**Kick-off: parcel sorting robot with a tipping tray**

A national postal operator is tendering for small robots for depots too small for a fixed sorter. A worker lays one parcel on the robot's tray; the robot drives across a platform to a chute and tips the parcel off. We plan 3,000 robots a year at a works cost of no more than 1,300 euros each. The tender scores depot repair: one mechanic with hand tools must be able to change wheels and battery.

**It must**
- carry 5 kg anywhere on the tray, with a footprint up to 330 x 280 mm;
- drive at 2.5 m/s, and speed up and brake at 1.5 m/s² loaded;
- tip to one side, floor at 45° or steeper, within 1 s, with the tray's edge at least 20 mm outside the body;
- hold the tray down without power;
- turn on the spot inside a 550 mm circle;
- stay within 440 mm width even while tipping, 260 mm height with the tray down, and 12 kg empty;
- work 4 hours per charge on 24 V at a mean 24 W, and recharge within 10 minutes;
- see an obstacle across its whole width from 200 mm ahead;
- have a stop key, and stop if that key's wire breaks;
- press a trapped finger with no more than 140 N;
- work from -10 to 55 °C among dust, film and loose thread.

**It meets**
- a tiled platform with 13.56 MHz floor tags, a magnetic strip, and steps up to 1 mm at the joints;
- the operator's dock: 27 V, 30 A, two sprung pins 8 mm across, on the robot's centreline, 66 and 85 mm above the floor. Docking may be 5 mm off sideways.

Processes and suppliers are open.

# The design

**Loads from the brief**

I aim at 10 kg empty, so 15 kg loaded. Speeding up takes 15 × 1.5 = 22.5 N, plus about 3 N of rolling drag. Braking from 2.5 m/s takes 2.5² / (2 × 1.5) = 2.1 m. The worst parcel to tip is small and dense, lying farthest from the chute.

**1. Turning inside 550 mm**

Two driven wheels stand at mid-length and steer by their speed difference, with a castor before and behind. With the axle 100 mm off the middle, a 460 mm body would sweep 2 × (230 + 100) = 660 mm. Both body ends are arcs of 230 mm about the turning centre. The tray lip's rounded corners reach farthest, 238 mm from the turning centre: a circle of 476 mm.

**2. Getting the parcel past the body**

A cross-belt could unload either way, but it adds rollers, tracking and a belt to replace, and has no wall on its open sides. A tilting tray is one moulding.

The hinge lies 130 mm toward the chute and 152 mm up. The floor climbs 10° toward the lip, which holds the parcel against the high wall. A 60° tilt leaves the floor at 50° and the lip 32 mm outside the body. With the hinge in the middle, the lip would end 145 mm out, inside the body's 178 mm half width.

**3. Lifting the tray, and locking it without power**

- Need: 49 N × 0.23 m = 11.3 N m for the parcel, plus about 0.8 N m for tray and carrier: 12.1 N m at the hinge.
- Supply: a 60 W motor, a 20:1 gearbox rated at 3 N m and an 18:45 gear pair give 7 N m at the crank after losses. The linkage multiplies that by at least 1.9: 13.3 N m.
- Two cranks of 41 mm throw push 131 mm links through deck slots. With the tray down, the crank rests on a polyurethane buffer 3° past dead centre, so the tray cannot lift it.
- A self-locking 50:1 worm at 45% efficiency would give 0.19 × 50 × 0.45 × 1.9 = 8.1 N m: too little.

**4. Two wheel drives in one width**

Each gearmotor is 94 mm long, and the two lie in line with 12 mm between their encoders. At 5:1 each gives 600 rpm and 0.85 N m, so the 80 mm tyres push with 2 × 0.85 / 0.04 = 42 N against the 25.5 N needed.

Hanging the wheel on the gearbox shaft saves parts but sends every tile joint into the gearbox. Each wheel therefore has its own C45 axle in two 6001 bearings, driven through a jaw coupling. With 75 N on a tyre, the outer bearing carries 75 × 27.5 / 16 = 129 N. The bracket's nose reaches 8 mm into the hollow hub and keeps thread off the bearings.

The cost aim settles the choice of motor: wheels and tilt share one motor and encoder, and one design of drive board serves all three.

**5. Keeping the tyres on the floor**

With two rigid castors, a step under either could lift the tyres. The front castor hangs on a sprung arm and can rise 4.3 mm before the arm meets a rubber stop 10 mm high. A 1 mm step plus 1 mm of tyre wear, which counts as up to 2.0 mm at the front, needs 3.0 mm. A stop 12 mm high would take 2 × 55 / 89 = 1.2 mm off the rise, and leave 0.1 mm for tolerances and the tyres' squash.

The spring is soft, because its force comes off the tyres: 8.5 mm × 5.3 N/mm = 45 N, or 45 × 28 / 55 = 23 N at the castor. The rear castor is rigid and carries the battery's share.

**6. Charging within 10 minutes**

96 Wh is 4 hours at 24 W. Refilling 4 Ah at 30 A takes 8 minutes, 7.5 times the capacity per hour. Common lithium-ion cells are not built for that, least of all in the cold; lithium titanate is. Ten cells make 24 V. Nickel-plated copper pads, 44 x 12 mm, meet the dock's pins; a relay keeps them dead off the dock.

**7. One plate carries the machine**

A load-bearing plastic tub would save a piece, but would let drives and linkage shift as it creeps. A 3 mm 5052 aluminium plate carries everything; steel of that thickness would weigh 2.9 times as much. The tilt drive sits in a 2 mm steel frame. Two deck bosses stand on this frame and keep the deck 1 mm above the passing cranks.

**8. Skins that come off**

Shell, tub and tray are ABS. Brass limiters take the machine screws' clamp. The tub rises past the axles through slots in its wheel arches, which covers on the chassis close. The deck slots stay open, so the main, drive and power boards lie clear of them and a hood protects the guide board.

**9. Seeing and stopping**

One 45° ranger would cover the lip's side only from about 480 mm ahead. Three, the outer ones turned 20°, cover the width from 170 mm and see 4 m.

The stop key opens a closed loop, so a broken wire acts alike. Two latches then cut the drive supply and release the relays that short the motor windings. The tilt motor's current limit follows the linkage, to spare fingers.

**10. Cables**

None goes to the tray. A braided loom is tied to the chassis clear of the cranks. The key lead has a 235 mm loop, so the shell can be lifted and unplugged.

**Making, at 3,000 a year**

- Injection moulding: tray, shell, tub, arch covers, window, rests, contact block. The shell needs one slide.
- Laser and brake: chassis, tilt frame, carrier, castor arm. No press tools; critical holes are finished in jigs. Cranks are laser cut and broached.
- Stamping: links, small brackets, straps, contacts.
- Drive brackets: sawn from an extruded profile, both seats bored in one chucking.
- Turning: axles, hubs, spacers, crank shaft, pins, spring post. Gears are hobbed.
- Pressed in moulds: keypad, and tyres onto their hubs. Pivot screws are cold headed, and the castor spring is coiled.
- Bought: gearmotors, couplings, bearings, bushes, castors, battery, sensors, fuse and holder, fasteners.

**Assembly**

1. Press in nuts and bushes; fit contact block, rangers and fuse holder.
2. Build both wheel drives, dowel them under the chassis, add the arch covers.
3. Fit castors and the tilt unit.
4. Fit floor sensors, boards, battery and harnesses.
5. Raise the tub from below; fit the wheels.
6. Lower the shell over the links; fit carrier and tray.
7. Push in the main fuse from below, last.

For service, the fuse comes out first.

**Check**

The model that follows lacks four changes, which hold up its release: new places for the keys and for two of the rests, a larger battery, and more room under the carrier's link lugs.

- 5 kg anywhere: met, 13.3 against 12.1 N m; the linkage gives its least only about 30° up, where the parcel's arm is shorter. Footprint: met with the long side fore and aft; the flat floor is 353 mm long that way, and the 280 mm side has about 310 mm from high wall to lip edge. Longer boxes ride up on the end walls.
- 2.5 m/s: met on new tyres at 3,000 rpm (2.51), which would give only 2.45 at the wear limit. The controller therefore lets the wheel motors turn at up to 3,100 rpm: 3,100 / 5 / 60 × π × 0.078 = 2.53 m/s; whether they do so on a low battery is to be tested.
- 1.5 m/s²: motor force met; grip to be tested (estimated friction needed 0.4 to 0.5, or 0.57 with the parcel far back). A harder stop, or a parcel far forward, drops the nose onto its rubber stop.
- Tipping: 50° and 32 mm against 45° and 20 mm, met. Time: 171° at 360°/s is 0.48 s; with ramps, to be tested.
- Held down without power: met. A raised tray sinks slowly.
- Circle 476 mm of 550, width 397 mm of 440 in mid-swing, height 230 mm of 260: met. Mass: an estimated 10 kg of 12 as drawn, so the larger battery may add 2 kg at most.
- 4 hours: missed with a cold or aged pack. At 24 W a new, full one just reaches them, without reserve; the real draw is to be tested. The battery must be larger; its capacity has to be worked out from the cells' data at -10 °C and at the end of their life, and may cost mass and room. Recharge: 8 minutes at a steady 30 A for the 4 Ah that 4 hours draw. In 10 minutes the dock gives 30 × 10 / 60 = 5 Ah, so a larger pack than that, run empty, takes too long; how far the current falls off near full is to be tested.
- Obstacles from 170 mm: met across the width. At 200 mm the rangers see down to about 20 mm above the floor, and miss what is lower. There is no bumper. Whether lower obstacles occur must be asked of the operator; they would call for a bumper or a lower sensor.
- Stop key and broken wire: met. Unpowered, the loaded robot runs on for an estimated 1 m. The keys' place is missed: they lie under the tray's end. They must move to the shell's rear shoulder, where no hand has to reach under the tray. Their seat on that curve has to be worked out, with its release from the mould and room for the key board beside the charge lead.
- Finger force: missed in the worst case. Estimated 30 N, or 125 N with 5 kg left in the middle of the tray, but about 190 N with 5 kg left at the high wall. The two rests nearest the hinge must stand 110 mm from it, not 71: 190 × 71 / 110 = 123 N, to be measured. The rear one takes the keys' place, so it waits for their new seat; how far the deck gives under both has to be worked out. The carrier's link lugs, 80 mm from the hinge, come down to 17 mm above the deck and can catch a thicker finger with up to 190 × 71 / 80 = 169 N: missed too. They must stay 25 mm clear, the gap ISO 13854 gives for fingers; how the linkage makes room for that has to be worked out.
- Temperature and dirt: to be tested. Liquid can enter the deck slots; the operator must say whether spills count.
- Steps: to be tested. With tyres changed at 1 mm wear, 3.0 of the 4.3 mm is used, which leaves 1.3 mm for tolerances and the tyres' squash. Squash counts double too, so 0.6 mm of it uses that up; how far the loaded tyres give is to be measured.
- Floor tags and magnetic strip: reader and guide board hang 18 and 19 mm above the floor, behind the tub's plastic; whether they read at 2.5 m/s is to be tested.
- Dock: met; a pin 5 mm off reaches 9 mm from the pad's middle, and the screw head starts at 11.2 mm. The pads are centred at 66 and 85 mm, with 2 mm to spare above and below each pin.
- Hand tools: met. A wheel has three screws; the battery takes sixteen, because the tray, still on its carrier, and the shell come off first.
- 1,300 euros: not costed; quotes for bought parts and tools are needed before release. The shared motor and drive board, the laser-cut sheet metal and the single slide serve it.

design.py (build123d, millimetres) builds the pieces and their assembly, and ends with product, the parts list, where each made piece names the folder of its shop programs. Its other words: bodies: what moves as one, the first standing still; joins: how the copies of a body hold; joints: a tree, each at 0 in the pose drawn; flexible: thin and springy; stops: copies that meet at the end of a range; loops: pins that close a linkage; couples: gears, screws, belts and cables; rolls: how it runs on the floor; springs: their two ends; order: each copy with the way it comes from, and how far; show: about six seconds of the product at work; along: threaded on before the wire is fixed; carries: the load of its use; yearly: how many are made in a year; spec: the ratings, loads, sizes and flows of such a product; drives: what moves each axis; tools: tool points with their payload; harnesses: wires and cables with their ends, holds and runs, cut to length. Part 1 of 3:

FILE: design.py
"""Parcel sorting robot: a two-wheel cart whose tray tips to its right.

The front points to -x, the tray's high wall stands on the left (-y), and the origin lies on the floor under the axle's middle.
"""
from functools import cache
from math import acos, atan2, cos, degrees, hypot, radians, sin, tan

from build123d import *


# Body
LENGTH, WIDTH, CORNER_R = 460, 356, 85  # both ends are arcs about the turning centre
DECK_Z, SHOULDER_R = 135, 25
WALL, SHELL_DRAFT = 2.5, 1.5
RIB_T, RIB_H = 1.5, 5
DECK_BOSS_X, DECK_BOSS_D, DECK_BOSS_BORE = 29, 7.5, 5
SEAM_Z = 56
WHEEL_WAVE, FRONT_WAVE, REAR_WAVE = (150, 84), (150, 68), (160, 94)  # the skirt's edge rises: half length, crest
NOTCH_W, NOTCH_Z = 72, 97
WINDOW_W, WINDOW_Z, WINDOW_H, WINDOW_R = 264, 101, 11, 2
MOUTH_W, MOUTH_Z = 84, 90  # the window's deep middle
PANE_T, PANE_LAP, PANE_SUNK = 1.6, 4, 1.2
POCKET_W, POCKET_Z = 10, 117.5
SIDE_POCKET, SIDE_POCKET_X, REAR_POCKET = (56, 164), 6, (180, 119)
FRONT_POCKET, FRONT_POCKET_TURN = (-145, 155), 120
FRONT_PILLAR = (-176, 96)
LINK_X = 52  # plane of deck slots, links and hinge brackets
SLOT_W, SLOT_FROM, SLOT_TO = 10, -56, 148
REST_X, REST_Y = 178, 59
REST_D, REST_H, REST_FIN, REST_PEG = 16, 19, 44, 14
KEY_X, KEY_PITCH, KEY_L, KEY_W, KEY_PROUD = 188, 24, 15, 20, 1.5
KEY_BOSS_Y, KEY_BOARD_Z, SWITCH_H, SWITCH_GAP = 43, 124.5, 2.5, 0.5
CLEARANCE, TUB_INSET, TUB_DRAFT, TUB_R = 12, 4.8, 1, 10
KNEE_Z, KNEE_LEAN = 50, 14  # below the knee the tub leans in
TUB_LAP = 8  # the tub's rim stands this far up inside the skirt
ARCH_R, WELL_Y, NOSE_SLOT = 45, 148, 40
COVER_T, COVER_GAP, COVER_END, COVER_LIP = 2, 0.3, 170.5, (64, 141)  # arch cover; its lip's length and inner edge
COVER_SCREW, COVER_BOSS = (47, 152), (7, 8)
TOWER, TOWER_D = (126, 119), 19
CHARGE_W, CHARGE_Z = 62, 52

# Tray, in its own frame: z = 0 is the floor's underside, which climbs to the lip at +y
TRAY_Z, TRAY_SLOPE, TRAY_WALL = 172, 10, 3
TRAY_HALF, END_LEAN = 186, 13
TRAY_BACK, BACK_LEAN = 118, 26
FACET_AT, FACET_TURN, FACET_LEAN = 207, 40, 4
RIM_H, RIM_FALL = 56, 11
FACET_R, FLOOR_R = 22, 12
WALL_END, LIP_END, LIP_HALF, LIP_DROP = 124, 205, 130, 8
FOOT_D = 15
TRAY_SCREW_PITCH, TRAY_SCREW_Y, TRAY_BOSS_H = 80, 38, 4
TRAY_SEAT = TRAY_WALL - TRAY_BOSS_H

# Compression limiters take the screws' clamp (M4 1 N m, M5 2 N m: under 100 MPa in the brass) past the ABS
SHELL_LIMITER, TRAY_LIMITER = (5.1, 6.8, WALL, 9), (6.1, 8.3, TRAY_WALL, 10.6)  # bore, body, length, head
LIMITER_HEAD = 1

# Wheels
TYRE_D, TYRE_W, HUB_D, TRACK = 80, 24, 50, 328
AXLE_Z = TYRE_D / 2
HUB_DISH, DISH_RIM_D, DISH_FLOOR_D, HUB_PCD = 6, 45, 37, 23

# Chassis
CHASSIS_Z, CHASSIS_T, CHASSIS_INSET, CHASSIS_END = 66, 3, 8.5, 200
CHASSIS_TOP = CHASSIS_Z + CHASSIS_T
TAB_X = 208  # outer faces of the tabs at both ends
PILLAR_TOP = POCKET_Z - WALL - LIMITER_HEAD
PILLAR_L = PILLAR_TOP - CHASSIS_TOP
M4_CLEAR, STANDOFF_D, STANDOFF_L = 4.5, 4.2, 12
CLINCH = {4: (5.4, 7.9), 5: (6.4, 8.7)}  # self-clinching nuts: hole, body
GROMMET_HOLE, GROMMET_D, GROMMETS = 25, 31, [(-62, -126), (-74, 138), (76, -128)]
TIES = {"ranger": (-176, -40, 0), "reader": (-68, -70, 90), "guide": (62, -92, 90), "nose": (-180, 28, 90), "bus": (-160, 44, 90),
        "front": (-76, -157, 0), "side": (112, -146, 0), "corner": (144, -116, 70)}

# Wheel drive; z runs outward from the gearbox's face
DRIVE_Y = 100
GEARBOX_D, GEARBOX_FLANGE, GEARBOX_HOLES, SPIGOT_D = 42, 46, 37, 25
WHEEL_GEARBOX_L, TILT_GEARBOX_L, MOTOR_L, ENCODER_L = 28, 42, 52, 14
BRACKET_L, BRACKET_W, BRACKET_FLANGE_T, BRACKET_HOLES = 43, 70, 7, (29.5, 14.5)
NOSE_D, NOSE_END = 36, 60
BEARING_BORE, BEARING_D, BEARING_W = 12, 28, 8  # 6001-2RS C3
AXLE_SEAT, BEARING_SEAT, DOWEL_SEAT = BEARING_BORE + 0.01, BEARING_D - 0.01, 3.98  # press fits: m5, M7, a dowel reamer
SEAT_Z, SPACER_L, SPACER_D, SPACER_BORE, SPACER_RIM, SPACER_NOSE = 32.5, 8, 16, 12.2, 27, 1.5
BEARING_ZS = (SEAT_Z, SEAT_Z + BEARING_W + SPACER_L)
COLLAR_Z, COLLAR_D = BEARING_ZS[1] + BEARING_W, 15.5
BORE_GROOVE = (29.4, 1.3, COLLAR_Z + 0.1)  # DIN 472 28 x 1.2: diameter, width, start
AXLE_GROOVE = (11.5, 1.1, SEAT_Z - 1.2)  # DIN 471 12 x 1
COUPLING_D, COUPLING_L, COUPLING_HUB, COUPLING_Z, COUPLING_SCREWS = 20, 25, 8.5, 3.5, (8, 24)
WHEEL_SHAFT_L, STUB_Z = COUPLING_Z + COUPLING_HUB, COUPLING_Z + COUPLING_L - COUPLING_HUB  # each shaft ends with its hub, clear of the spider
STUB_D, STUB_FLAT, JOURNAL_Z = 8, 3.5, 29
WHEEL_Z = (TRACK - TYRE_W) / 2 - DRIVE_Y
HUB_WEB, HUB_BORE, HUB_RECESS = 4, 41, 1.5
HUB_SEAT = TYRE_W - HUB_DISH - HUB_WEB
FLANGE_D, FLANGE_T, AXLE_END = 32, 5, WHEEL_Z + HUB_SEAT
PLAY = 0.04  # comes off shafts that slip or run

# Tilt drive; places are (y, z)
HINGE, CRANK_AXIS = (130, 152), (8, 82)  # tray up, its lip stays 25 off the shell's shoulder
THROW, LINK_L = 41, 131
CRANK_ANGLE, LINK_ANGLE = 245, 63  # tray down: the crank lies on its stop 3 degrees past dead centre, which locks the tray
CRANK_SWING, TILT, TILT_SQUEEZE = 171, 60, 0.04  # at dead centre the rests give 0.1
STOP_RADIUS, BUFFER_D, BUFFER_L = 27, 16, 5
MODULE, PINION_TEETH, GEAR_TEETH, MESH_ANGLE, BACKLASH = 1.5, 18, 45, 16, 0.12  # the teeth run in grease
PINION_W, PINION_L, PINION_HUB, PINION_X = 12, 21, 22, -33
GEAR_W, GEAR_L, GEAR_HUB, GEAR_X, GEAR_PIN_Z = 10, 22, 24, -32, 16
TILT_SHAFT_D, TILT_SHAFT_L, TILT_PCD, KEY_SIZE = 10, 26, 35, 3  # key DIN 6885 3 x 3
FRAME_HALF, FRAME_T, FRAME_FROM, FRAME_TO, FRAME_FOOT = 38, 2, -70, 143, 22
SHAFT_D, SHAFT_FLATS, FLATS_PLAY, SHAFT_BUSH_D = 12, 9, 0.07, 14
CRANK_X, CRANK_T, CRANK_FLAG = FRAME_HALF + 1.3, 6, 19
CRANK_HUB_R, CRANK_EYE_R, CRANK_FLAG_R = 12, 8.5, 5
LANE_FROM, CRANK_LANE_TO, LINK_LANE_TO = -46, 32, 16  # the links stay clear while the buffer gives; unpinned, they lean with their eyes above the deck
HUB_LANE = (GEAR_L + 2, 16)  # the chassis' opening under the gear wheel's hub and its spring pin
SHAFT_END = CRANK_X + CRANK_T - 0.4
LINK_T, PIN_D, BUSH_D, EYE_R = 3, 8, 10, 10
PIN_TIP, CLIP_GROOVE = 1.8, (7, 1)  # groove for DIN 6799 7
PIVOT_HEAD, PIVOT_SOCKET, PIVOT_SHOULDER, PIVOT_THREAD = (12, 3), (3, 2.5), 5.2, (4, 6)  # each pair: across, long
EAR_H, EAR_W, EAR_FOOT, EAR_HOLES = 30, 26, 34, (-26, 6)
EAR_GAP = 3  # from an ear's middle to the flange beside it
FRAME_H = HINGE[1] - EAR_H - CHASSIS_TOP
CARRIER_T, CARRIER_FROM, CARRIER_SKIRT, CARRIER_LUG = 3, -60, 15, 26
SKIRT_FROM, LUG_RADII = -5, (9, 11)  # at the link, at the hinge
CRANK_COLLAR_D, CRANK_COLLAR, CRANK_JOURNAL = 12, 5, 4.4

# Castors
CASTOR_X, CASTOR_H, CASTOR_D, CASTOR_TRAIL, CASTOR_HOLES, CASTOR_WELL_D = 168, 46, 32, 13, 14, 68
ARM_PIVOT_X, ARM_HALF, ARM_T, ARM_LIP, ARM_L = -100, 27, 3, 14, 94
ARM_BUMP = 4.46  # on a level floor the arm is at its lower stop; on a step the castor can rise 4.3
BUMP_X, BUMP_D, BUMP_D2, BUMP_H, BUMP_ROUND = -182, 20, 17, 10, 1.3
BUMP_HOLE, BUMP_SINK, BUMP_SEAT, BUMP_WASHER = 4.3, 9, 3.4, 10.6
ARM_PIVOT_Z = CHASSIS_Z - EAR_H
SPRING_X, SPRING_D, SPRING_WIRE, SPRING_COILS, SPRING_FREE = -128, 19, 1.8, 4, 25.5  # soft and preloaded, so that the tyres keep their load on a step
SPRING_L = CHASSIS_Z - CASTOR_H - ARM_T
POST_D, POST_BORE, POST_L, POST_FOOT = 8, 5.3, SPRING_L + CHASSIS_T, (14, 3)
WASHER_T = 1.2  # ISO 7093 M5

# Battery and charging
BATTERY, BATTERY_X = (66, 180, 80), 102
STRAP_W, STRAP_T, STRAP_HOLES, PAD_T, PAD_L, PAD_Y = 40, 1.5, (11, 104), 5, 30, 70
STRAP_DEPTH = BATTERY[2] / 2 + 0.7 * PAD_T  # each pad, drawn free, is squeezed by 30%
BLOCK_H, BLOCK_T, BLOCK_EARS = 46, 3, (40, 10)
BLOCK_Z = CHARGE_Z + 0.5 + BLOCK_H / 2
CONTACT_L, CONTACT_W, CONTACT_T, CONTACT_TAIL, CONTACT_PITCH, CONTACT_SCREW_X = 44, 12, 2, 15, 19, -14
LUG_T = 1  # the charge lead's ring lugs lie under the terminal screws' heads
FUSE_AT, FUSE, FUSE_BLADE, FUSE_PITCH = (75, 128), (8.9, 29.2, 21.6), (0.8, 8, 12.7), 16.3  # maxi blade fuse, ISO 8820-3 type E
HOLDER, HOLDER_DROP, HOLDER_EARS, HOLDER_FLANGE_T, HOLDER_TAB = (15, 34, 31), 26, 24, 3, (1.2, 9.5, 10)
HOLDER_GRIP = 0.05  # its clips spring apart on the blades
HATCH_D, HATCH_RIM = 50, 55

# Boards: length, width, half the screw pattern; and sensors
BOARD_T, BOARD_R, M3_CLEAR = 1.6, 3, 3.4
MAIN_BOARD, MAIN_AT = (96, 62, (44, 27)), (0, -108)
DRIVE_BOARD, DRIVE_ATS = (60, 70, (26, 31)), [(-126, -114), (-126, -41), (-126, 114)]  # left wheel, tilt, right wheel
FEEDBACK_AT = (25, -13)  # the sensors' socket on a drive board
POWER_BOARD, POWER_AT = (52, 140, (22, 66)), (167, 0)
GUIDE_BOARD, GUIDE_X = (22, 212, (0, 100)), 45
HOOD_L, HOOD_H, HOOD_T = 120, 5, 1.5
KEY_BOARD = (28, 96, (0, KEY_BOSS_Y))
READER_X, READER_HOLES = -73, 36
RANGER_Z, RANGER_HOLES, RANGER_DEPTH, RANGER_TAB = WINDOW_Z + WINDOW_H / 2, 12, 15.5, 40
RANGER_TURNS = (20, 0, -20)  # left, middle, right: their fans of 45 degrees cover the robot's width from 170 ahead of its nose

UP = (Align.CENTER, Align.CENTER, Align.MIN)
DOWN = (Align.CENTER, Align.CENTER, Align.MAX)
FAR = 320  # beyond every piece


def polar(length, angle):
    return length * cos(radians(angle)), length * sin(radians(angle))


def both_sides(x, y):
    return [(x, -y), (x, y)]


def four_corners(x, y, centre=(0, 0)):
    return [(centre[0] + i * x, centre[1] + k * y) for i in (-1, 1) for k in (-1, 1)]


def drafted(d, height, draft=1.0, align=UP, mode=Mode.ADD):
    """A boss or core pin that is d across where it stands, and narrows away from there (widens, if draft is negative)."""
    far = d / 2 - height * tan(radians(draft))
    Cone(*((d / 2, far) if align == UP else (far, d / 2)), height, align=align, mode=mode)


POCKETS = [(x, y, 90 if y > 0 else -90) for x, y in four_corners(*SIDE_POCKET, (SIDE_POCKET_X, 0))]
POCKETS += [(x, y, degrees(atan2(y, x))) for x, y in both_sides(*REAR_POCKET)]
POCKETS += [(x, y, FRONT_POCKET_TURN if y > 0 else -FRONT_POCKET_TURN) for x, y in both_sides(*FRONT_POCKET)]
RESTS = four_corners(REST_X, REST_Y)
TRAY_PLACE = Location((0, 0, TRAY_Z), (TRAY_SLOPE, 0, 0))


# ---------------------------------------------------------------- shell, tub and what sits in them

def plan(inset):
    """The body's outline from above."""
    with BuildSketch() as outline:
        with Locations(Rot(0, 0, 90)):
            Circle(LENGTH / 2 - inset)
        Rectangle(2 * FAR, WIDTH - 2 * inset, mode=Mode.INTERSECT)
        fillet(outline.vertices(), CORNER_R - inset)
    return outline.sketch


def wave(half, crest):
    """A swell of three tangent arcs on the seam's level."""
    middle = (SEAM_Z + crest) / 2
    with BuildSketch() as swell:
        with BuildLine():
            TangentArc((-half, SEAM_Z), (-half / 2, middle), tangent=(1, 0))
            ThreePointArc((-half / 2, middle), (0, crest), (half / 2, middle))
            TangentArc((half, SEAM_Z), (half / 2, middle), tangent=(-1, 0))
            Polyline((half, SEAM_Z), (half, 0), (-half, 0), (-half, SEAM_Z))
        make_face()
    return swell.sketch


@cache
def below_seam(notched):
    """All that lies under the skirt's wavy edge."""
    front, rear = (Plane.YZ.offset(end * (WHEEL_WAVE[0] + 2)) for end in (-1, 1))
    with BuildPart() as below:
        with Locations((0, 0, SEAM_Z)):
            Box(2 * FAR, 2 * FAR, FAR, align=DOWN)
        extrude(Plane.XZ * wave(*WHEEL_WAVE), FAR, both=True)
        extrude(front * wave(*FRONT_WAVE), FAR / 2, dir=(-1, 0, 0))
        extrude(rear * wave(*REAR_WAVE), FAR / 2, dir=(1, 0, 0))
        if notched:
            with BuildSketch(rear):
                with Locations((0, NOTCH_Z - 8)):
                    Trapezoid(NOTCH_W + 16, 16, 60)
            extrude(amount=FAR / 2)
    return below.part


@cache
def shell_form(inset):
    """The shell as one solid, or what lies so far under its skin."""
    with BuildPart() as form:
        extrude(Plane.XY.offset(SEAM_Z - 1) * plan(inset), DECK_Z - inset - SEAM_Z + 1)
        draft(form.faces().filter_by(Plane.XY, reverse=True), Plane.XY.offset(SEAM_Z), SHELL_DRAFT)
        fillet(form.edges().group_by(Axis.Z)[-1], SHOULDER_R - inset)
    return form.part


def pocket_form(grow):
    """A screw pocket in the shoulder, open toward +x."""
    with BuildPart() as pocket:
        with BuildSketch(Plane.XY.offset(POCKET_Z - grow)):
            SlotCenterPoint((12, 0), (0, 0), POCKET_W + 2 * grow)
        extrude(amount=DECK_Z - POCKET_Z + 5, taper=-2)
    return pocket.part


def window_form(grow):
    """The front window's outline, drawn out along x."""
    top = WINDOW_Z + WINDOW_H
    half = [(MOUTH_W / 2, MOUTH_Z), (MOUTH_W / 2 + 7, WINDOW_Z), (WINDOW_W / 2 - 3, WINDOW_Z), (WINDOW_W / 2, top)]
    with BuildPart() as form:
        with BuildSketch(Plane.YZ.offset(-FAR)) as outline:
            Polygon(*half, *[(-y, z) for y, z in reversed(half)], align=None)
            fillet(outline.vertices(), WINDOW_R)
            if grow:
                offset(amount=grow)
        extrude(amount=FAR / 2)
    return form.part


@cache
def shell_room():
    with BuildPart() as room:
        add(shell_form(WALL))
        with Locations(*[Location((x, y), turn) for x, y, turn in POCKETS]):
            add(pocket_form(WALL), mode=Mode.SUBTRACT)
    return room.part


def make_upper_shell():
    ceiling, roof = DECK_Z - WALL, CHASSIS_TOP + FRAME_H
    with BuildPart() as shell:
        add(shell_form(0))
        add(shell_room(), mode=Mode.SUBTRACT)
        add(below_seam(True), mode=Mode.SUBTRACT)
        add(window_form(0), mode=Mode.SUBTRACT)
        with Locations(*[Location((x, y), turn) for x, y, turn in POCKETS]):
            add(pocket_form(0), mode=Mode.SUBTRACT)
            with Locations((0, 0, POCKET_Z)):
                Cylinder(SHELL_LIMITER[1] / 2, 2 * WALL + 1, mode=Mode.SUBTRACT)
        with BuildSketch(Plane.XY.offset(ceiling)):  # ribs under the deck
            with Locations((-140, 0), (-68, 0), (68, 0), (140, 0)):
                Rectangle(RIB_T, 270)
            with GridLocations(208, 2 * REST_Y, 2, 2):
                Rectangle(72, RIB_T)
        extrude(amount=-RIB_H, taper=1.5)
        with Locations(*[(x, y, ceiling) for x, y in RESTS]):  # bosses for the rests
            drafted(7, 9, align=DOWN)
        with Locations(*[(x, y, DECK_Z) for x, y in RESTS]):
            Hole(1.15, WALL + 9)
            with Locations((REST_PEG, 0)):
                Hole(1.6, WALL)
        with Locations(*[(x, y, KEY_BOARD_Z) for x, y in both_sides(KEY_X, KEY_BOSS_Y)]):
            drafted(6, ceiling - KEY_BOARD_Z, -1)
            Cylinder(1.15, ceiling - KEY_BOARD_Z + 0.7, align=UP, mode=Mode.SUBTRACT)
        with Locations(*[(x, y, PILLAR_TOP) for x, y in both_sides(*FRONT_PILLAR)]):  # two pillars bear the front rests' load
            drafted(8, ceiling - PILLAR_TOP, -1)
            drafted(5, ceiling - PILLAR_TOP, 0.5, mode=Mode.SUBTRACT)
        with Locations((0, CRANK_AXIS[0], roof)), GridLocations(2 * DECK_BOSS_X, 0, 2, 1):  # on the tilt frame, two bosses keep the deck off the cranks
            drafted(DECK_BOSS_D, ceiling - roof, -1)
            drafted(DECK_BOSS_BORE, ceiling - roof, 0.5, mode=Mode.SUBTRACT)
        with BuildSketch(Plane.XY.offset(DECK_Z)):
            with Locations(*[(x, (SLOT_FROM + SLOT_TO) / 2) for x in (-LINK_X, LINK_X)]):
                RectangleRounded(SLOT_W, SLOT_TO - SLOT_FROM, 4)
            with Locations((KEY_X, 0)), GridLocations(0, KEY_PITCH, 1, 3):
                RectangleRounded(KEY_L, KEY_W, 1.5)
        extrude(amount=-WALL, mode=Mode.SUBTRACT)
    return shell.part


def make_front_window():
    with BuildPart() as plug:
        add(shell_form(PANE_SUNK))
        add(window_form(-0.25), mode=Mode.INTERSECT)
    with BuildPart() as pane:
        add(shell_form(WALL))  # the flange is bonded behind the wall
        add(window_form(PANE_LAP), mode=Mode.INTERSECT)
        add(plug.part)
        add(shell_form(WALL + PANE_T), mode=Mode.SUBTRACT)
    return pane.part


def well_form(grow):
    """The right wheel's arch, open below and to the side."""
    radius = ARCH_R + grow
    x, z = polar(radius, 4)
    foot = x + (AXLE_Z + z) * tan(radians(4))
    with BuildPart() as well:
        with BuildSketch(Plane.XZ.offset(-WIDTH / 2 - 5)):
            with BuildLine():
                ThreePointArc((x, AXLE_Z + z), (0, AXLE_Z + radius), (-x, AXLE_Z + z))
                Polyline((-x, AXLE_Z + z), (-foot, 0), (foot, 0), (x, AXLE_Z + z))
            make_face()
        extrude(amount=WIDTH / 4, dir=(0, -1, 0))
        split(bisect_by=Plane((0, WELL_Y - grow, AXLE_Z), z_dir=(0, *polar(1, -3))))
    return well.part


@cache
def tub_form(inset):
    """The tub as one solid, with its wheel arches and four hollow towers, or the room in it."""
    knee = Plane.XY.offset(KNEE_Z)
    with BuildPart() as top:
        extrude(knee * plan(TUB_INSET + inset), NOTCH_Z + TUB_LAP - KNEE_Z)
        draft(top.faces().filter_by(Plane.XY, reverse=True), knee, -TUB_DRAFT)
    with BuildPart() as form:
        extrude(knee * plan(TUB_INSET + inset), KNEE_Z - CLEARANCE - inset, dir=(0, 0, -1))
        draft(form.faces().filter_by(Plane.XY, reverse=True), knee, -KNEE_LEAN)
        add(top.part)
        fillet(form.edges().group_by(Axis.Z)[0], TUB_R - inset)
        with PolarLocations(0, 2):
            add(well_form(inset), mode=Mode.SUBTRACT)
        with Locations(*[(x, y, CHASSIS_Z - WALL + inset) for x, y in four_corners(*TOWER)]):
            drafted(TOWER_D - 2 * WALL + 2 * inset, CHASSIS_Z, -3, DOWN, Mode.SUBTRACT)
    return form.part


@cache
def tub_notches():
    """Slots from above for the drive brackets' noses and the contact block."""
    with BuildPart() as notches:
        with BuildSketch(Plane.XZ) as slot:
            with Locations((0, AXLE_Z - NOSE_SLOT / 2)):
                Trapezoid(NOSE_SLOT + 7, 70, 93, align=(Align.CENTER, Align.MIN))
            fillet(slot.vertices().group_by(Axis.Y)[0], NOSE_SLOT / 2 - 2)
        extrude(amount=DRIVE_Y + AXLE_END + 1, both=True)
        with BuildSketch(Plane.YZ.offset(LENGTH / 2 - 15)):
            with Locations((0, CHARGE_Z)):
                Trapezoid(CHARGE_W + 6, 57, 93, align=(Align.CENTER, Align.MIN))
        extrude(amount=FAR / 2)
    return notches.part


def make_lower_body():
    with BuildPart() as tub:
        add(tub_form(0))
        add(tub_form(WALL), mode=Mode.SUBTRACT)
        with Locations((0, 0, TUB_LAP)):
            add(below_seam(False), mode=Mode.INTERSECT)
        add(tub_notches(), mode=Mode.SUBTRACT)
        with BuildSketch(Plane.XY.offset(CLEARANCE + WALL)):  # floor ribs
            with GridLocations(0, 116, 1, 2):
                Rectangle(390, RIB_T)
            with GridLocations(208, 0, 2, 1):
                Rectangle(RIB_T, 300)
        extrude(amount=3, taper=1.5)
        with Locations((-CASTOR_X, 0), (CASTOR_X, 0)):
            Cylinder(CASTOR_WELL_D / 2, CLEARANCE + WALL + 1, align=UP, mode=Mode.SUBTRACT)
        with Locations(FUSE_AT):  # the main fuse comes out here
            Cylinder(HATCH_D / 2, CLEARANCE + WALL + 1, align=UP, mode=Mode.SUBTRACT)
        with Locations(*four_corners(*TOWER)):
            Hole(SHELL_LIMITER[1] / 2)
    return tub.part


def make_arch_cover():
    """Stands on the chassis over the right wheel's arch, and shuts the slot by which the axle came in."""
    (x, y), (boss_d, boss_h), (lip_l, lip_y) = COVER_SCREW, COVER_BOSS, COVER_LIP
    base = Plane.XY.offset(CHASSIS_TOP)
    with BuildPart() as cover:
        add(well_form(WALL + COVER_GAP + COVER_T))
        split(bisect_by=base)
        split(bisect_by=Plane((0, COVER_END, CHASSIS_TOP), z_dir=(0, *polar(1, 1))), keep=Keep.BOTTOM)
        with BuildSketch(base):
            with Locations((0, y)):
                SlotCenterToCenter(2 * x, boss_d + 2)
            with Locations((0, lip_y)):
                RectangleRounded(lip_l, y - lip_y, 2, align=(Align.CENTER, Align.MIN))
        extrude(amount=COVER_T)
        with Locations((-x, y, CHASSIS_TOP), (x, y, CHASSIS_TOP)):
            drafted(boss_d, boss_h)
            drafted(2.4, boss_h, 0.6, mode=Mode.SUBTRACT)
        add(well_form(WALL + COVER_GAP), mode=Mode.SUBTRACT)
    return cover.part


def make_tray_rest():
    with BuildPart() as rest:
        with BuildSketch() as base:
            Polygon((-REST_FIN / 2 - 2, 0), (0, -REST_D / 2 - 1.5), (REST_FIN / 2 + 2, 0), (0, REST_D / 2 + 1.5), align=None)
            fillet(base.vertices(), 1.2)
        extrude(amount=2, taper=3)
        with BuildSketch(Plane.XY.offset(2)):  # fins
            Rectangle(REST_FIN - 8, 4)
        with BuildSketch(Plane.XY.offset(REST_H - 5)):
            Rectangle(REST_D - 4, 3)
        loft()
        drafted(REST_D, REST_H, 2)
        fillet(rest.edges().group_by(Axis.Z)[-1], 1)
        with Locations((0, 0, 4)):  # the screw's head lies deep in the post
            drafted(7.5, REST_H, -1, mode=Mode.SUBTRACT)
        Hole(1.7)
        with Locations((REST_PEG, 0)):
            drafted(3, 2, 3, DOWN)
    return rest.part


def make_keypad():
    """Three keys on a thin mat, whose rim stands on the key board; z = 0 is the deck's underside."""
    depth = DECK_Z - WALL - KEY_BOARD_Z
    with BuildPart() as pad:
        with BuildSketch():
            RectangleRounded(KEY_L + 10, 3 * KEY_PITCH + 5, 3)
        extrude(amount=-depth, taper=-2)
        with BuildSketch(Plane.XY.offset(-depth)):
            RectangleRounded(KEY_L + 6, 3 * KEY_PITCH + 1, 1.5)
        extrude(amount=depth - 1, taper=2, mode=Mode.SUBTRACT)
        with Locations((0, 0, -1)), GridLocations(0, KEY_PITCH, 1, 3):  # plungers over the switches
            drafted(6, depth - 1 - SWITCH_H - SWITCH_GAP, 5, DOWN)
        with BuildSketch():
            with GridLocations(0, KEY_PITCH, 1, 3):
                RectangleRounded(KEY_L - 0.8, KEY_W - 0.8, 1.5)
        extrude(amount=WALL + KEY_PROUD, taper=3)
    return pad.part


# ---------------------------------------------------------------- tray

RIM_PLANE = Plane((0, 0, RIM_H), x_dir=(1, 0, 0), z_dir=(0, *polar(1, 90 - RIM_FALL)))
WALL_END_PLANE = Plane((0, WALL_END, 0), x_dir=(1, 0, 0), z_dir=(0, *polar(1, 4)))


@cache
def tray_form(inset):
    """The scoop as one solid that runs past rim and wall ends, or the room in it."""
    walls = [(0, TRAY_HALF, END_LEAN), (180, TRAY_HALF, END_LEAN), (-90, TRAY_BACK, BACK_LEAN),
             (-FACET_TURN, FACET_AT, FACET_LEAN), (180 + FACET_TURN, FACET_AT, FACET_LEAN)]
    with BuildPart() as form:
        with Locations((0, 0, inset)):
            Box(2 * FAR, 2 * FAR, 2 * RIM_H, align=UP)
        for turn, distance, lean in walls:
            out, down = polar(1, lean)
            split(bisect_by=Plane(polar(distance, turn), z_dir=(*polar(out, turn), -down)).offset(-inset), keep=Keep.BOTTOM)
        fillet([e for e in form.edges() if e.bounding_box().size.Z > RIM_H and e.center().Y < 0], FACET_R - inset)
        fillet([e for e in form.edges().group_by(Axis.Z)[0] if e.center().Y < FAR - 1], FLOOR_R - inset)
    return form.part


def lip_section(low, high):
    """The lip from the side: it curves gently down from the floor."""
    with BuildSketch(Plane.YZ) as section:
        with BuildLine():
            for z in (low, high):
                TangentArc((WALL_END, z), (LIP_END, z - LIP_DROP), tangent=(1, 0))
            Line((LIP_END, low - LIP_DROP), (LIP_END, high - LIP_DROP))
            Polyline((WALL_END, low), (WALL_END - 20, low), (WALL_END - 20, high), (WALL_END, high))
        make_face()
    return section.sketch


TRAY_SCREWS = four_corners(TRAY_SCREW_PITCH / 2, TRAY_SCREW_PITCH / 2, (0, TRAY_SCREW_Y))


def make_tray():
    root = TRAY_HALF - FLOOR_R + 1
    with BuildPart() as lip:
        with BuildSketch(Plane.XY.offset(-2 * LIP_DROP)) as outline:
            half = [(root, WALL_END - 10), (root, WALL_END + 12), (LIP_HALF, LIP_END - 0.1)]
            Polygon(*half, *[(-x, y) for x, y in reversed(half)], align=None)
            fillet(outline.vertices().group_by(Axis.Y)[-1], 25)
        extrude(amount=4 * LIP_DROP)
        extrude(lip_section(0, TRAY_WALL), FAR, both=True, mode=Mode.INTERSECT)
    tips = [(TRAY_PLACE.inverse() * Pos(x, y, DECK_Z + REST_H)).position for x, y in RESTS]
    with BuildPart() as feet:
        with Locations(*[(tip.X, tip.Y, FLOOR_R) for tip in tips]):
            drafted(FOOT_D + 1, 50, 1, DOWN)
            drafted(FOOT_D - 5, 50, -0.6, DOWN, Mode.SUBTRACT)
        split(bisect_by=Plane(tips[0], z_dir=(0, *polar(1, 90 - TRAY_SLOPE))))
    with BuildPart() as tray:
        add(tray_form(0))
        add(feet.part)
        add(tray_form(TRAY_WALL), mode=Mode.SUBTRACT)
        split(bisect_by=RIM_PLANE, keep=Keep.BOTTOM)
        split(bisect_by=WALL_END_PLANE, keep=Keep.BOTTOM)
        add(lip.part)
        with BuildSketch():  # ribs under the floor
            with Locations((0, TRAY_SCREW_Y - TRAY_SCREW_PITCH / 2)), GridLocations(0, TRAY_SCREW_PITCH, 1, 3):
                Rectangle(2 * root - 24, 1.8)
            with GridLocations(TRAY_SCREW_PITCH, 0, 4, 1):
                Rectangle(1.8, 2 * TRAY_BACK - 30)
        extrude(amount=-TRAY_BOSS_H, taper=1.5)
        with Locations(*TRAY_SCREWS):  # dimples sink the screws' heads under the sliding face
            drafted(17.5, TRAY_BOSS_H, 5, DOWN)
            with Locations((0, 0, TRAY_SEAT)):
                drafted(11.5, 5, -5, mode=Mode.SUBTRACT)
            Hole(TRAY_LIMITER[1] / 2)
    return tray.part


# ---------------------------------------------------------------- places that follow from the sizes

def step(start, length, angle):
    return tuple(a + b for a, b in zip(start, polar(length, angle)))


def along_x(x, point, angle=0, way=1):
    """A place on an axis that runs along x; its own x points at the angle in the (y, z) plane."""
    return Plane((x, *point), x_dir=(0, *polar(1, angle)), z_dir=(way, 0, 0)).location


def seen_from_above(place):
    return round(place.position.X, 3), round(place.position.Y, 3)


def board_holes(board, centre=(0, 0)):
    return sorted(set(four_corners(*board[2], centre)))


def beside_stop(length, radius):
    """The angle between the stop and a lobe of the crank that lies against its buffer."""
    return degrees(acos((CRANK_HUB_R - radius) / length) - acos((CRANK_HUB_R + BUFFER_D / 2) / STOP_RADIUS))


FLIP = Rot(180, 0, 0)
CRANK_PIN = step(CRANK_AXIS, THROW, CRANK_ANGLE)
LINK_PIN = step(CRANK_PIN, LINK_L, LINK_ANGLE)
PINION_AXIS = step(CRANK_AXIS, MODULE * (PINION_TEETH + GEAR_TEETH) / 2, MESH_ANGLE)
STOP_ANGLE = CRANK_ANGLE - CRANK_SWING - beside_stop(THROW, CRANK_EYE_R)  # tray up, the rear crank's arm meets the stop from above
FLAG_ANGLE = STOP_ANGLE - beside_stop(CRANK_FLAG, CRANK_FLAG_R)  # tray down, its flag meets it from below
CRANK_STOP = step(CRANK_AXIS, STOP_RADIUS, STOP_ANGLE)
HOME_SENSOR = step(CRANK_AXIS, CRANK_FLAG, FLAG_ANGLE)  # behind the stop, where the arm never comes
TILT_SCREWS = [step(PINION_AXIS, TILT_PCD / 2, 45 + 90 * k) for k in range(4)]
DRIVES = [Rot(0, 0, turn) * Plane((0, DRIVE_Y, AXLE_Z), x_dir=(-1, 0, 0), z_dir=(0, 1, 0)).location for turn in (180, 0)]  # left, right
BRACKET_YS = (-DRIVE_Y - BRACKET_L / 2, DRIVE_Y + BRACKET_L / 2)
BRACKET_SCREWS = [p for y in BRACKET_YS for p in four_corners(*BRACKET_HOLES, (0, y))]
DOWELS = [(x, y) for y in BRACKET_YS for x in (-BRACKET_HOLES[0], BRACKET_HOLES[0])]
TRAY_EARS = [Location((side * LINK_X, HINGE[0], HINGE[1] - EAR_H), 90 - 90 * side) for side in (-1, 1)]
ARM_EARS = [Location((ARM_PIVOT_X, side * (ARM_HALF + EAR_GAP), CHASSIS_Z), -90 * side) * FLIP for side in (-1, 1)]
EAR_SCREWS = [ear * Pos(*hole) for ear in TRAY_EARS + ARM_EARS for hole in both_sides(*EAR_HOLES)]
FRAME_SCREWS = [(side * (FRAME_HALF + 12), y) for side in (-1, 1) for y in (FRAME_FROM + FRAME_FOOT / 2, FRAME_TO - FRAME_FOOT / 2)]
STRAP_SCREWS = four_corners(*STRAP_HOLES, (BATTERY_X, 0))
SHELL_PILLARS = [(x, y) for x, y, _ in POCKETS] + both_sides(*FRONT_PILLAR)
FUSE_SCREWS = [(FUSE_AT[0], FUSE_AT[1] + side * HOLDER_EARS) for side in (-1, 1)]
TOP_NUTS = four_corners(*TOWER) + [seen_from_above(p) for p in EAR_SCREWS[4:]] + FUSE_SCREWS + [(BUMP_X, 0)]
RANGERS = [Rot(0, 0, turn) * along_x(-TAB_X, (0, RANGER_Z), 0 if turn < 0 else 180, -1) for turn in RANGER_TURNS]  # each one's lead leaves along its x
SENSOR_PILLARS = board_holes(GUIDE_BOARD, (GUIDE_X, 0)) + both_sides(READER_X, READER_HOLES)
FRONT_CASTOR_SCREWS, REAR_CASTOR_SCREWS = (four_corners(CASTOR_HOLES, CASTOR_HOLES, (x, 0)) for x in (-CASTOR_X, CASTOR_X))
STANDOFFS = board_holes(MAIN_BOARD, MAIN_AT) + board_holes(POWER_BOARD, POWER_AT) + [p for at in DRIVE_ATS for p in board_holes(DRIVE_BOARD, at)]
BLOCK_PLACE = along_x(TAB_X, (0, BLOCK_Z))
CONTACTS = [Rot(0, 0, turn) * Pos(0, CONTACT_PITCH / 2, BLOCK_T) for turn in (0, 180)]  # on the block
TERMINAL = along_x(CONTACT_L / 2, (0, CONTACT_W / 2 - CONTACT_TAIL))  # on a contact's tail


# ---------------------------------------------------------------- sheet metal

def folded(corners, thickness):
    """The section of a sheet whose middle runs through the corners; inside, each bend has the radius of one thickness."""
    points = [Vector(corner) for corner in corners]
    sides = [Vector(0, 0, thickness / 2).cross((b - a).normalized()) for a, b in zip(points, points[1:])]
    shifts = [sides[0], *[a + b for a, b in zip(sides, sides[1:])], sides[-1]]
    with BuildSketch() as section:
        Polygon(*[p - s for p, s in zip(points, shifts)], *[p + s for p, s in zip(points, shifts)][::-1], align=None)
        for point, shift, before, after in zip(points[1:], shifts[1:], sides, sides[1:]):
            inward = shift if before.cross(after).Z > 0 else -shift
            fillet(section.vertices().sort_by_distance(point + inward)[0], thickness)
            fillet(section.vertices().sort_by_distance(point - inward)[0], 2 * thickness)
    return section.sketch


def tie_slots():
    """Two slots with a bridge between them, for a tie round a bundle that runs along x."""
    with GridLocations(0, 9, 1, 2):
        SlotOverall(8, 3.5, mode=Mode.SUBTRACT)


def eyes(*circles):
    """The outline round circles (x, y, radius), which are listed anticlockwise."""
    pairs = list(zip(circles, circles[1:] + circles[:1]))
    corners = []
    for (x0, y0, r0), (x1, y1, r1) in pairs:
        out = degrees(atan2(y1 - y0, x1 - x0) - acos((r0 - r1) / hypot(x1 - x0, y1 - y0)))
        corners += [step((x0, y0), r0, out), step((x1, y1), r1, out)]
    with BuildSketch() as outline:
        with BuildLine():
            for k, (_, (_, _, radius)) in enumerate(pairs):
                side = Line(corners[2 * k], corners[2 * k + 1])
                if radius:
                    TangentArc(side @ 1, corners[(2 * k + 2) % len(corners)], tangent=side % 1)
        make_face()
    return outline.sketch


def crank_lanes():
    """The chassis' opening for the rear crank and its link."""
    inner, middle, outer = FRAME_HALF - 1, LINK_X - 5, LINK_X + 8
    with BuildSketch() as lanes:
        Polygon((inner, LANE_FROM), (outer, LANE_FROM), (outer, LINK_LANE_TO), (middle, LINK_LANE_TO), (middle, CRANK_LANE_TO), (inner, CRANK_LANE_TO), align=None)
        fillet(lanes.vertices(), 2)
    return lanes.sketch


def make_chassis_plate():
    t = CHASSIS_T
    nuts = STRAP_SCREWS + TOP_NUTS
    screws = FRAME_SCREWS + BRACKET_SCREWS + SHELL_PILLARS + SENSOR_PILLARS + REAR_CASTOR_SCREWS
    with BuildPart() as plate:
        with BuildSketch():
            add(plan(CHASSIS_INSET))
            Rectangle(2 * CHASSIS_END, WIDTH, mode=Mode.INTERSECT)
            with Locations(*both_sides(0, WELL_Y + 16)):  # wheel arches
                RectangleRounded(84, 40, 3, mode=Mode.SUBTRACT)
            with Locations((CHASSIS_END, 0)):  # the contacts' tails
                RectangleRounded(14, 58, 3, mode=Mode.SUBTRACT)
            with Locations(*[Rot(0, 0, turn) * Pos(-CHASSIS_END, 0) for turn in RANGER_TURNS if turn]):  # reliefs for the side rangers' tabs
                RectangleRounded(RANGER_TAB, RANGER_TAB + 2 * t, 1, align=(Align.MAX, Align.CENTER), mode=Mode.SUBTRACT)
            with Locations(FUSE_AT):
                RectangleRounded(HOLDER[0] + 1, HOLDER[1] + 1, 2, mode=Mode.SUBTRACT)
            with Locations((BATTERY_X, 0)):
                RectangleRounded(BATTERY[0] + 3, BATTERY[1] + 10, 3, mode=Mode.SUBTRACT)
            add([crank_lanes(), crank_lanes().mirror(Plane.YZ)], mode=Mode.SUBTRACT)
            with Locations((GEAR_X, CRANK_AXIS[0])):  # gear wheel
                RectangleRounded(GEAR_W + 16, 72, 3, mode=Mode.SUBTRACT)
                RectangleRounded(*HUB_LANE, 3, align=(Align.MIN, Align.CENTER), mode=Mode.SUBTRACT)
            with Locations((SPRING_X + 1, 0)):
                SlotOverall(2 * POST_D, POST_D + 1.5, mode=Mode.SUBTRACT)
            with Locations(*DOWELS[1::2]):  # each drive's second dowel only sets its direction
                SlotOverall(7, 4.1, mode=Mode.SUBTRACT)
            with Locations(*[Location((x, y), turn) for x, y, turn in TIES.values()]):
                tie_slots()
            for places, d in ((nuts, CLINCH[4][0]), (screws, M4_CLEAR), (STANDOFFS, STANDOFF_D), (DOWELS[::2], 4), (GROMMETS, GROMMET_HOLE),
                              (four_corners(*COVER_SCREW), M3_CLEAR)):
                with Locations(*places):
                    Circle(d / 2, mode=Mode.SUBTRACT)
        extrude(amount=t)
        tabs = [(180 + turn, 0, RANGER_TAB, RANGER_Z + 8) for turn in RANGER_TURNS] + [(0, y, 16, BLOCK_Z + BLOCK_EARS[1] + 8) for y in (-BLOCK_EARS[0], BLOCK_EARS[0])]
        for turn, y, width, top in tabs:
            x = TAB_X - t / 2
            extrude(Rot(0, 0, turn) * (Plane.XZ.offset(-y) * folded([(CHASSIS_END, t / 2), (x, t / 2), (x, top - CHASSIS_Z)], t)), width / 2, both=True)
        with Locations((0, 0, -CHASSIS_Z)), Locations(*RANGERS), GridLocations(2 * RANGER_HOLES, 0, 2, 1):
            Hole(M4_CLEAR / 2, t)
        with Locations(along_x(TAB_X, (0, BLOCK_Z + BLOCK_EARS[1] - CHASSIS_Z))), GridLocations(2 * BLOCK_EARS[0], 0, 2, 1):
            Hole(CLINCH[4][0] / 2, t)
    return plate.part


def make_tilt_frame():
    """A hat that carries the tilt drive between its cheeks and the hinge on its roof; z = 0 is the chassis' top."""
    t, length = FRAME_T, FRAME_TO - FRAME_FROM
    half = [(FRAME_HALF - t / 2, FRAME_H - t / 2), (FRAME_HALF - t / 2, t / 2), (FRAME_HALF + 20, t / 2)]
    first, last, arch = FRAME_FROM + FRAME_FOOT, FRAME_TO - FRAME_FOOT, PINION_AXIS[0] + 26
    with BuildPart() as frame:
        extrude(Plane.XZ.offset(-FRAME_FROM) * folded([(-x, z) for x, z in reversed(half)] + half, t), length, dir=(0, 1, 0))
        with Locations((0, (first + last) / 2)):  # feet at the four corners only
            Box(FAR, last - first, 2 * t + 2, align=UP, mode=Mode.SUBTRACT)
        with Locations((0, (first + 3 + arch) / 2, 0.5)), GridLocations(2 * FRAME_HALF - t, 0, 2, 1):
            Box(t, arch - first - 3, 2 * t + 2, align=UP)
        with BuildSketch(Plane.YZ):
            with Locations(((arch + last) / 2, 0)):
                RectangleRounded(last - arch, 64, 8)
        extrude(amount=FAR, both=True, mode=Mode.SUBTRACT)
        with BuildSketch(Plane.XY.offset(FRAME_H)):
            with Locations((0, 38)):  # opening over the gears
                RectangleRounded(48, 110, 8)
            with Locations((0, first)), GridLocations(9, 0, 2, 1):  # tie for the sensor's lead
                SlotOverall(8, 3.5, rotation=90)
            with Locations(*[seen_from_above(p) for p in EAR_SCREWS[:4]]):
                Circle(CLINCH[4][0] / 2)
        extrude(amount=-t, mode=Mode.SUBTRACT)
        with Locations(*FRAME_SCREWS):
            Hole(CLINCH[4][0] / 2)
        holes = [(-1, CRANK_AXIS, SHAFT_BUSH_D), (1, CRANK_AXIS, SHAFT_BUSH_D), (-1, PINION_AXIS, SPIGOT_D), (1, HOME_SENSOR, 5), (1, CRANK_STOP, CLINCH[4][0])]
        holes += [(side, point, d) for point in TILT_SCREWS for side, d in ((-1, M4_CLEAR), (1, 9))]  # screws, and a way for their driver
        for side, (y, z), d in holes:
            with Locations(along_x(side * FRAME_HALF, (y, z - CHASSIS_TOP))):
                Hole(d / 2, t)
    return frame.part


def ear_bracket(hole):
    t, shoulder = LINK_T, 14
    with BuildPart() as bracket:
        extrude(Plane.XZ * folded([(-EAR_FOOT, t / 2), (0, t / 2), (0, shoulder)], t), EAR_W / 2, both=True)
        extrude(Plane.YZ * eyes((-EAR_W / 2, shoulder, 0), (EAR_W / 2, shoulder, 0), (0, EAR_H, EYE_R)), t / 2, both=True)
        fillet(bracket.edges().filter_by(Axis.Z).group_by(Axis.X)[0], 3)
        with Locations(*both_sides(*EAR_HOLES)):
            Hole(M4_CLEAR / 2)
        with Locations(along_x(0, (0, EAR_H))):
            Hole(hole / 2)
    return bracket.part


def make_hinge_bracket():
    return ear_bracket(CLINCH[4][0])


def make_arm_bracket():
    return ear_bracket(BUSH_D)


CARRIER_PINS = [tuple((TRAY_PLACE.inverse() * Pos(0, *pin)).position)[1:] for pin in (LINK_PIN, HINGE)]  # in the tray's frame
CARRIER_TO = CARRIER_PINS[1][0] + CARRIER_LUG / 2


def make_tray_carrier():
    """With the tray down, web, skirts and link lugs stay 17 or more above the deck: room for a finger."""
    t, skirt = CARRIER_T, -TRAY_BOSS_H - CARRIER_SKIRT
    x, z = LINK_X + EAR_GAP + t / 2, -TRAY_BOSS_H - t / 2
    with BuildPart() as carrier:
        extrude(Plane.XZ.offset(-SKIRT_FROM) * folded([(-x, skirt), (-x, z), (x, z), (x, skirt)], t), CARRIER_TO - SKIRT_FROM, dir=(0, 1, 0))
        with BuildSketch(Plane.XY.offset(z)) as tongue:
            with Locations((0, SKIRT_FROM)):
                Rectangle(2 * (LINK_X - 1), SKIRT_FROM - CARRIER_FROM, align=(Align.CENTER, Align.MAX))
            fillet(tongue.vertices().group_by(Axis.Y)[0], 8)
        extrude(amount=t / 2, both=True)
        for side in (-1, 1):
            for (y, low), radius in zip(CARRIER_PINS, LUG_RADII):
                extrude(Plane.YZ.offset(side * x) * eyes((y - CARRIER_LUG / 2, skirt, 0), (y, low, radius), (y + CARRIER_LUG / 2, skirt, 0)), t / 2, both=True)
        fillet([e for e in carrier.edges().filter_by(Axis.X) if abs(e.center().Z - skirt) < 0.01 and SKIRT_FROM + 1 < e.center().Y < CARRIER_TO - 1], 4)
        with Locations(*[along_x(0, pin) for pin in CARRIER_PINS]):
            Hole(BUSH_D / 2)
        with BuildSketch():
            with Locations((0, (CARRIER_FROM + CARRIER_TO) / 2)):
                RectangleRounded(50, CARRIER_TO - CARRIER_FROM - 50, 10)
            with Locations(*TRAY_SCREWS):
                Circle(CLINCH[5][0] / 2)
        extrude(amount=skirt, mode=Mode.SUBTRACT)
    return carrier.part


def make_castor_arm():
    """A channel that carries the front castor; its origin is the pivot."""
    t = ARM_T
    y, z = ARM_HALF - t / 2, CASTOR_H - ARM_PIVOT_Z + t / 2
    heel, toe, low, lip = 12, -ARM_L, -EYE_R - 1, z + t / 2 - ARM_LIP
    with BuildPart() as arm:
        extrude(Plane.YZ.offset(heel) * folded([(-y, low), (-y, z), (y, z), (y, low)], t), heel - toe, dir=(-1, 0, 0))
        with BuildSketch(Plane.XZ) as side:
            Polygon((heel, low), (heel, FAR), (toe, FAR), (toe, lip), (-4 * heel, lip), (-heel, low), align=None)
            fillet([v for v in side.vertices() if v.Y < z], 4)
        extrude(amount=FAR, both=True, mode=Mode.INTERSECT)
        with Locations(Plane.XZ):
            Hole(CLINCH[4][0] / 2)
        with Locations(*[(x - ARM_PIVOT_X, y) for x, y in FRONT_CASTOR_SCREWS]):
            Hole(CLINCH[4][0] / 2)
        with Locations((SPRING_X - ARM_PIVOT_X, 0)):
            Hole(CLINCH[5][0] / 2)
    return arm.part


def make_castor_spring():
    return ring(SPRING_D - 2 * SPRING_WIRE, SPRING_D, SPRING_L)

def make_spring_post():
    """Clamped on the arm by the limit screw. Its foot centres the spring, and the washer on its top is the arm's lower stop."""
    d, height = POST_FOOT
    return turned([(POST_BORE, 0), (d, 0), (d, height - 1), (d - 2, height), (POST_D, height), (POST_D, POST_L), (POST_BORE, POST_L)])


def make_battery_strap():
    """Two of these, flange to flange, close round the battery."""
    t = STRAP_T
    y = BATTERY[1] / 2 + 0.5 + t / 2
    half = [(y, STRAP_DEPTH + t / 2), (y, t / 2), (STRAP_HOLES[1] + 8, t / 2)]
    with BuildPart() as strap:
        extrude(Plane.YZ * folded([(-y, z) for y, z in reversed(half)] + half, t), STRAP_W / 2, both=True)
        ends = strap.edges().filter_by(Axis.Z).group_by(Axis.Y)
        fillet(ends[0] + ends[-1], 3)
        with Locations(*four_corners(*STRAP_HOLES)):
            Hole(2.6)
    return strap.part


def make_battery_pad():
    with BuildPart() as pad:
        with BuildSketch():
            RectangleRounded(STRAP_W - 2, PAD_L, 3)
        extrude(amount=PAD_T)
    return pad.part


# ---------------------------------------------------------------- charging mouth

def make_contact_block():
    """z points out of the robot's rear."""
    with BuildPart() as block:
        with BuildSketch() as outline:
            Trapezoid(CHARGE_W + 3.5, BLOCK_H, 93)
            fillet(outline.vertices(), 1.5)
        extrude(amount=20, taper=1)
        with BuildSketch(Plane.XY.offset(BLOCK_T)) as mouth:
            Trapezoid(CHARGE_W - 2.5, BLOCK_H - 6, 93)
            fillet(mouth.vertices(), 1.5)
        extrude(amount=20, taper=-1, mode=Mode.SUBTRACT)
        with BuildSketch(Plane.XY.offset(BLOCK_T)):  # barrier between the poles
            Rectangle(CHARGE_W - 2, 2.4)
        extrude(amount=6, taper=2)
        with Locations(Location((0, 0, -TAB_X), (90, 0, 0))):  # flush with the tub
            Cylinder(LENGTH / 2 - TUB_INSET, FAR, mode=Mode.INTERSECT)
        with BuildSketch():  # ears
            with Locations((0, BLOCK_EARS[1])):
                SlotCenterToCenter(2 * BLOCK_EARS[0], 14)
        extrude(amount=BLOCK_T, taper=1)
        with Locations((0, BLOCK_EARS[1])), GridLocations(2 * BLOCK_EARS[0], 0, 2, 1):
            Hole(2.4)
        with Locations(*CONTACTS):
            with Locations((CONTACT_L / 2 - CONTACT_T, 0)):
                Box(2 * CONTACT_T + 0.5, CONTACT_W + 0.5, BLOCK_T, align=DOWN, mode=Mode.SUBTRACT)
            with Locations((CONTACT_SCREW_X, 0)):
                drafted(7, BLOCK_T + 6, 1, DOWN)
                Hole(1.2, BLOCK_T + 6)
    return block.part


def make_charging_contact():
    t = CONTACT_T
    x = (CONTACT_L - t) / 2
    with BuildPart() as contact:
        extrude(Plane.XZ * folded([(-CONTACT_L / 2, t / 2), (x, t / 2), (x, -CONTACT_TAIL)], t), CONTACT_W / 2, both=True)
        with Locations((CONTACT_SCREW_X, 0, t)):
            CounterSinkHole(1.6, 2.8, counter_sink_angle=90)
        with Locations(TERMINAL):  # the lead's lug is bolted on here
            Hole(M4_CLEAR / 2, t)
    return contact.part


# ---------------------------------------------------------------- wheel drive

def turned(profile):
    """A solid of revolution about z from its outline (diameter, z)."""
    with BuildPart() as part:
        with BuildSketch(Plane.XZ):
            Polygon(*[(d / 2, z) for d, z in profile], align=None)
        revolve(axis=Axis.Z)
    return part.part


def ring(bore, outside, length):
    return turned([(bore, 0), (outside, 0), (outside, length), (bore, length)])


def groove(d, sizes):
    root, width, start = sizes
    return [(d, start), (root, start), (root, start + width), (d, start + width)]


def bracket_section():
    """The drive bracket's extruded profile; y points up."""
    with BuildSketch() as section:
        RectangleRounded(GEARBOX_FLANGE, GEARBOX_FLANGE, 3)
        with Locations((0, CHASSIS_Z - AXLE_Z - BRACKET_FLANGE_T / 2)):
            RectangleRounded(BRACKET_W, BRACKET_FLANGE_T, 1)
        with PolarLocations(GEARBOX_FLANGE / 2 + 1, 3, 180, 270):
            RectangleRounded(10, 22, 4, mode=Mode.SUBTRACT)
    return section.sketch


def make_drive_bracket():
    top = CHASSIS_Z - AXLE_Z
    with BuildPart() as bracket:
        extrude(bracket_section(), BRACKET_L)
        Cylinder(NOSE_D / 2, NOSE_END, align=UP)
        chamfer(bracket.edges().group_by(Axis.Z)[-1], 0.5)
        add(turned([(0, 0), (SPIGOT_D + 1, 0), (SPIGOT_D, 0.5), (SPIGOT_D, SEAT_Z), (BEARING_SEAT, SEAT_Z), *groove(BEARING_SEAT, BORE_GROOVE),
                    (BEARING_SEAT, NOSE_END - 0.5), (BEARING_D + 1, NOSE_END), (0, NOSE_END)]), mode=Mode.SUBTRACT)
        with GridLocations(GEARBOX_HOLES, GEARBOX_HOLES, 2, 2):
            Hole(2, 9)
            Hole(1.65, 12)
        with Locations(Location((0, top, BRACKET_L / 2), (90, 0, 0))), GridLocations(2 * BRACKET_HOLES[0], 0, 2, 1):
            Hole(DOWEL_SEAT / 2, BRACKET_FLANGE_T)
            with Locations(*both_sides(0, BRACKET_HOLES[1])):  # M4
                Hole(2, BRACKET_FLANGE_T)
        with Locations(Location((0, -GEARBOX_FLANGE / 2, COUPLING_SCREWS[1]), (90, 0, 0))):  # for the coupling's key
            Hole(4, GEARBOX_FLANGE / 2)
    return bracket.part


AXLE_PROFILE = [(STUB_D - 1, STUB_Z), (STUB_D - PLAY, STUB_Z + 0.5), (STUB_D - PLAY, JOURNAL_Z), (BEARING_BORE - 1, JOURNAL_Z), (AXLE_SEAT, JOURNAL_Z + 0.5),
                (AXLE_SEAT, COLLAR_Z), (COLLAR_D, COLLAR_Z), (COLLAR_D, AXLE_END - FLANGE_T), (FLANGE_D - PLAY, AXLE_END - FLANGE_T), (FLANGE_D - PLAY, AXLE_END)]
HUB_SCREWS = [polar(HUB_PCD / 2, 90 + 120 * k) for k in range(3)]


def make_wheel_axle():
    with BuildPart() as axle:
        add(turned([(0, STUB_Z), *AXLE_PROFILE, (0, AXLE_END)]))
        chamfer(axle.edges().group_by(Axis.Z)[-1], 0.4)
        add(turned(groove(BEARING_BORE + 1, AXLE_GROOVE)), mode=Mode.SUBTRACT)
        with Locations((0, -STUB_FLAT - 1, JOURNAL_Z - 1)):
            Box(STUB_D, 2, JOURNAL_Z, align=DOWN, mode=Mode.SUBTRACT)
        with Locations((0, 0, AXLE_END)), Locations(*HUB_SCREWS):
            Hole(2, FLANGE_T)
    return axle.part


def make_bearing_spacer():
    """Stands between the inner rings; its rim keeps it centred in the bore until the axle is pressed through."""
    return turned([(SPACER_BORE, 0), (SPACER_D, 0), *groove(SPACER_D, (SPACER_RIM, SPACER_L - 2 * SPACER_NOSE, SPACER_NOSE)), (SPACER_D, SPACER_L), (SPACER_BORE, SPACER_L)])


HUB_HOLLOW = [(HUB_BORE + 1, 0), (HUB_BORE, 0.5), (HUB_BORE, HUB_SEAT - HUB_RECESS), (FLANGE_D, HUB_SEAT - HUB_RECESS), (FLANGE_D, HUB_SEAT)]


def make_wheel_hub():
    floor = TYRE_W - HUB_DISH
    with BuildPart() as hub:
        add(turned([(HUB_D, 0), (HUB_D, TYRE_W), (DISH_RIM_D, TYRE_W), (DISH_FLOOR_D, floor), (0, floor), (0, HUB_SEAT), *reversed(HUB_HOLLOW)]))
        with Locations(*HUB_SCREWS):
            Hole(M4_CLEAR / 2)
    return hub.part


def make_tyre():
    with BuildPart() as tyre:
        Cylinder(TYRE_D / 2, TYRE_W, align=UP)
        fillet(tyre.edges().filter_by(GeomType.CIRCLE), 4)
        Hole(HUB_D / 2)
    return tyre.part


# ---------------------------------------------------------------- tilt drive

def gear_outline(teeth):
    """Involute teeth of 20 degrees, the first on +x."""
    pitch = MODULE * teeth / 2
    base, root, tip = pitch * cos(radians(20)), pitch - 1.25 * MODULE, pitch + MODULE
    involute = lambda r: degrees(tan(acos(base / r)) - acos(base / r))
    half = lambda r: 90 / teeth - degrees(BACKLASH / 2 / pitch) + involute(pitch) - involute(max(r, base))
    radii = [root + (tip - root) * k / 6 for k in range(7)]
    with BuildSketch() as outline:
        with BuildLine():
            for turn in (360 * k / teeth for k in range(teeth)):
                rising = Spline(*[polar(r, turn - half(r)) for r in radii])
                falling = Spline(*[polar(r, turn + half(r)) for r in radii])
                Line(rising @ 1, falling @ 1)
                Line(falling @ 0, polar(root, turn + 360 / teeth - half(root)))
        make_face()
    return outline.sketch


def bore(d, length):
    """A bore with a lead-in at each end."""
    add(turned([(0, 0), (d + 0.8, 0), (d, 0.4), (d, length - 0.4), (d + 0.8, length), (0, length)]), mode=Mode.SUBTRACT)


KEYWAY_TO = TILT_SHAFT_D / 2 + 1.4
PINION_SCREW_Z = (PINION_W + PINION_L) / 2


def make_pinion():
    with BuildPart() as pinion:
        extrude(gear_outline(PINION_TEETH), PINION_W)
        Cylinder(PINION_HUB / 2, PINION_L, align=UP)
        bore(TILT_SHAFT_D, PINION_L)
        Box(KEYWAY_TO, KEY_SIZE, PINION_L, align=(Align.MIN, Align.CENTER, Align.MIN), mode=Mode.SUBTRACT)
        with Locations(Location((0, PINION_HUB / 2, PINION_SCREW_Z), (90, 0, 0))):
            Hole(2, PINION_HUB / 2)
    return pinion.part


def make_gear_wheel():
    with BuildPart() as gear:
        extrude(gear_outline(GEAR_TEETH), GEAR_W)
        Cylinder(GEAR_HUB / 2, GEAR_L, align=UP)
        bore(SHAFT_D, GEAR_L)
        with Locations(Location((0, 0, GEAR_PIN_Z), (90, 0, 0))):
            Hole(2)
    return gear.part


SHAFT_PIN_TURN = MESH_ANGLE + 90 - CRANK_ANGLE  # from the cranks to the gear's cross pin
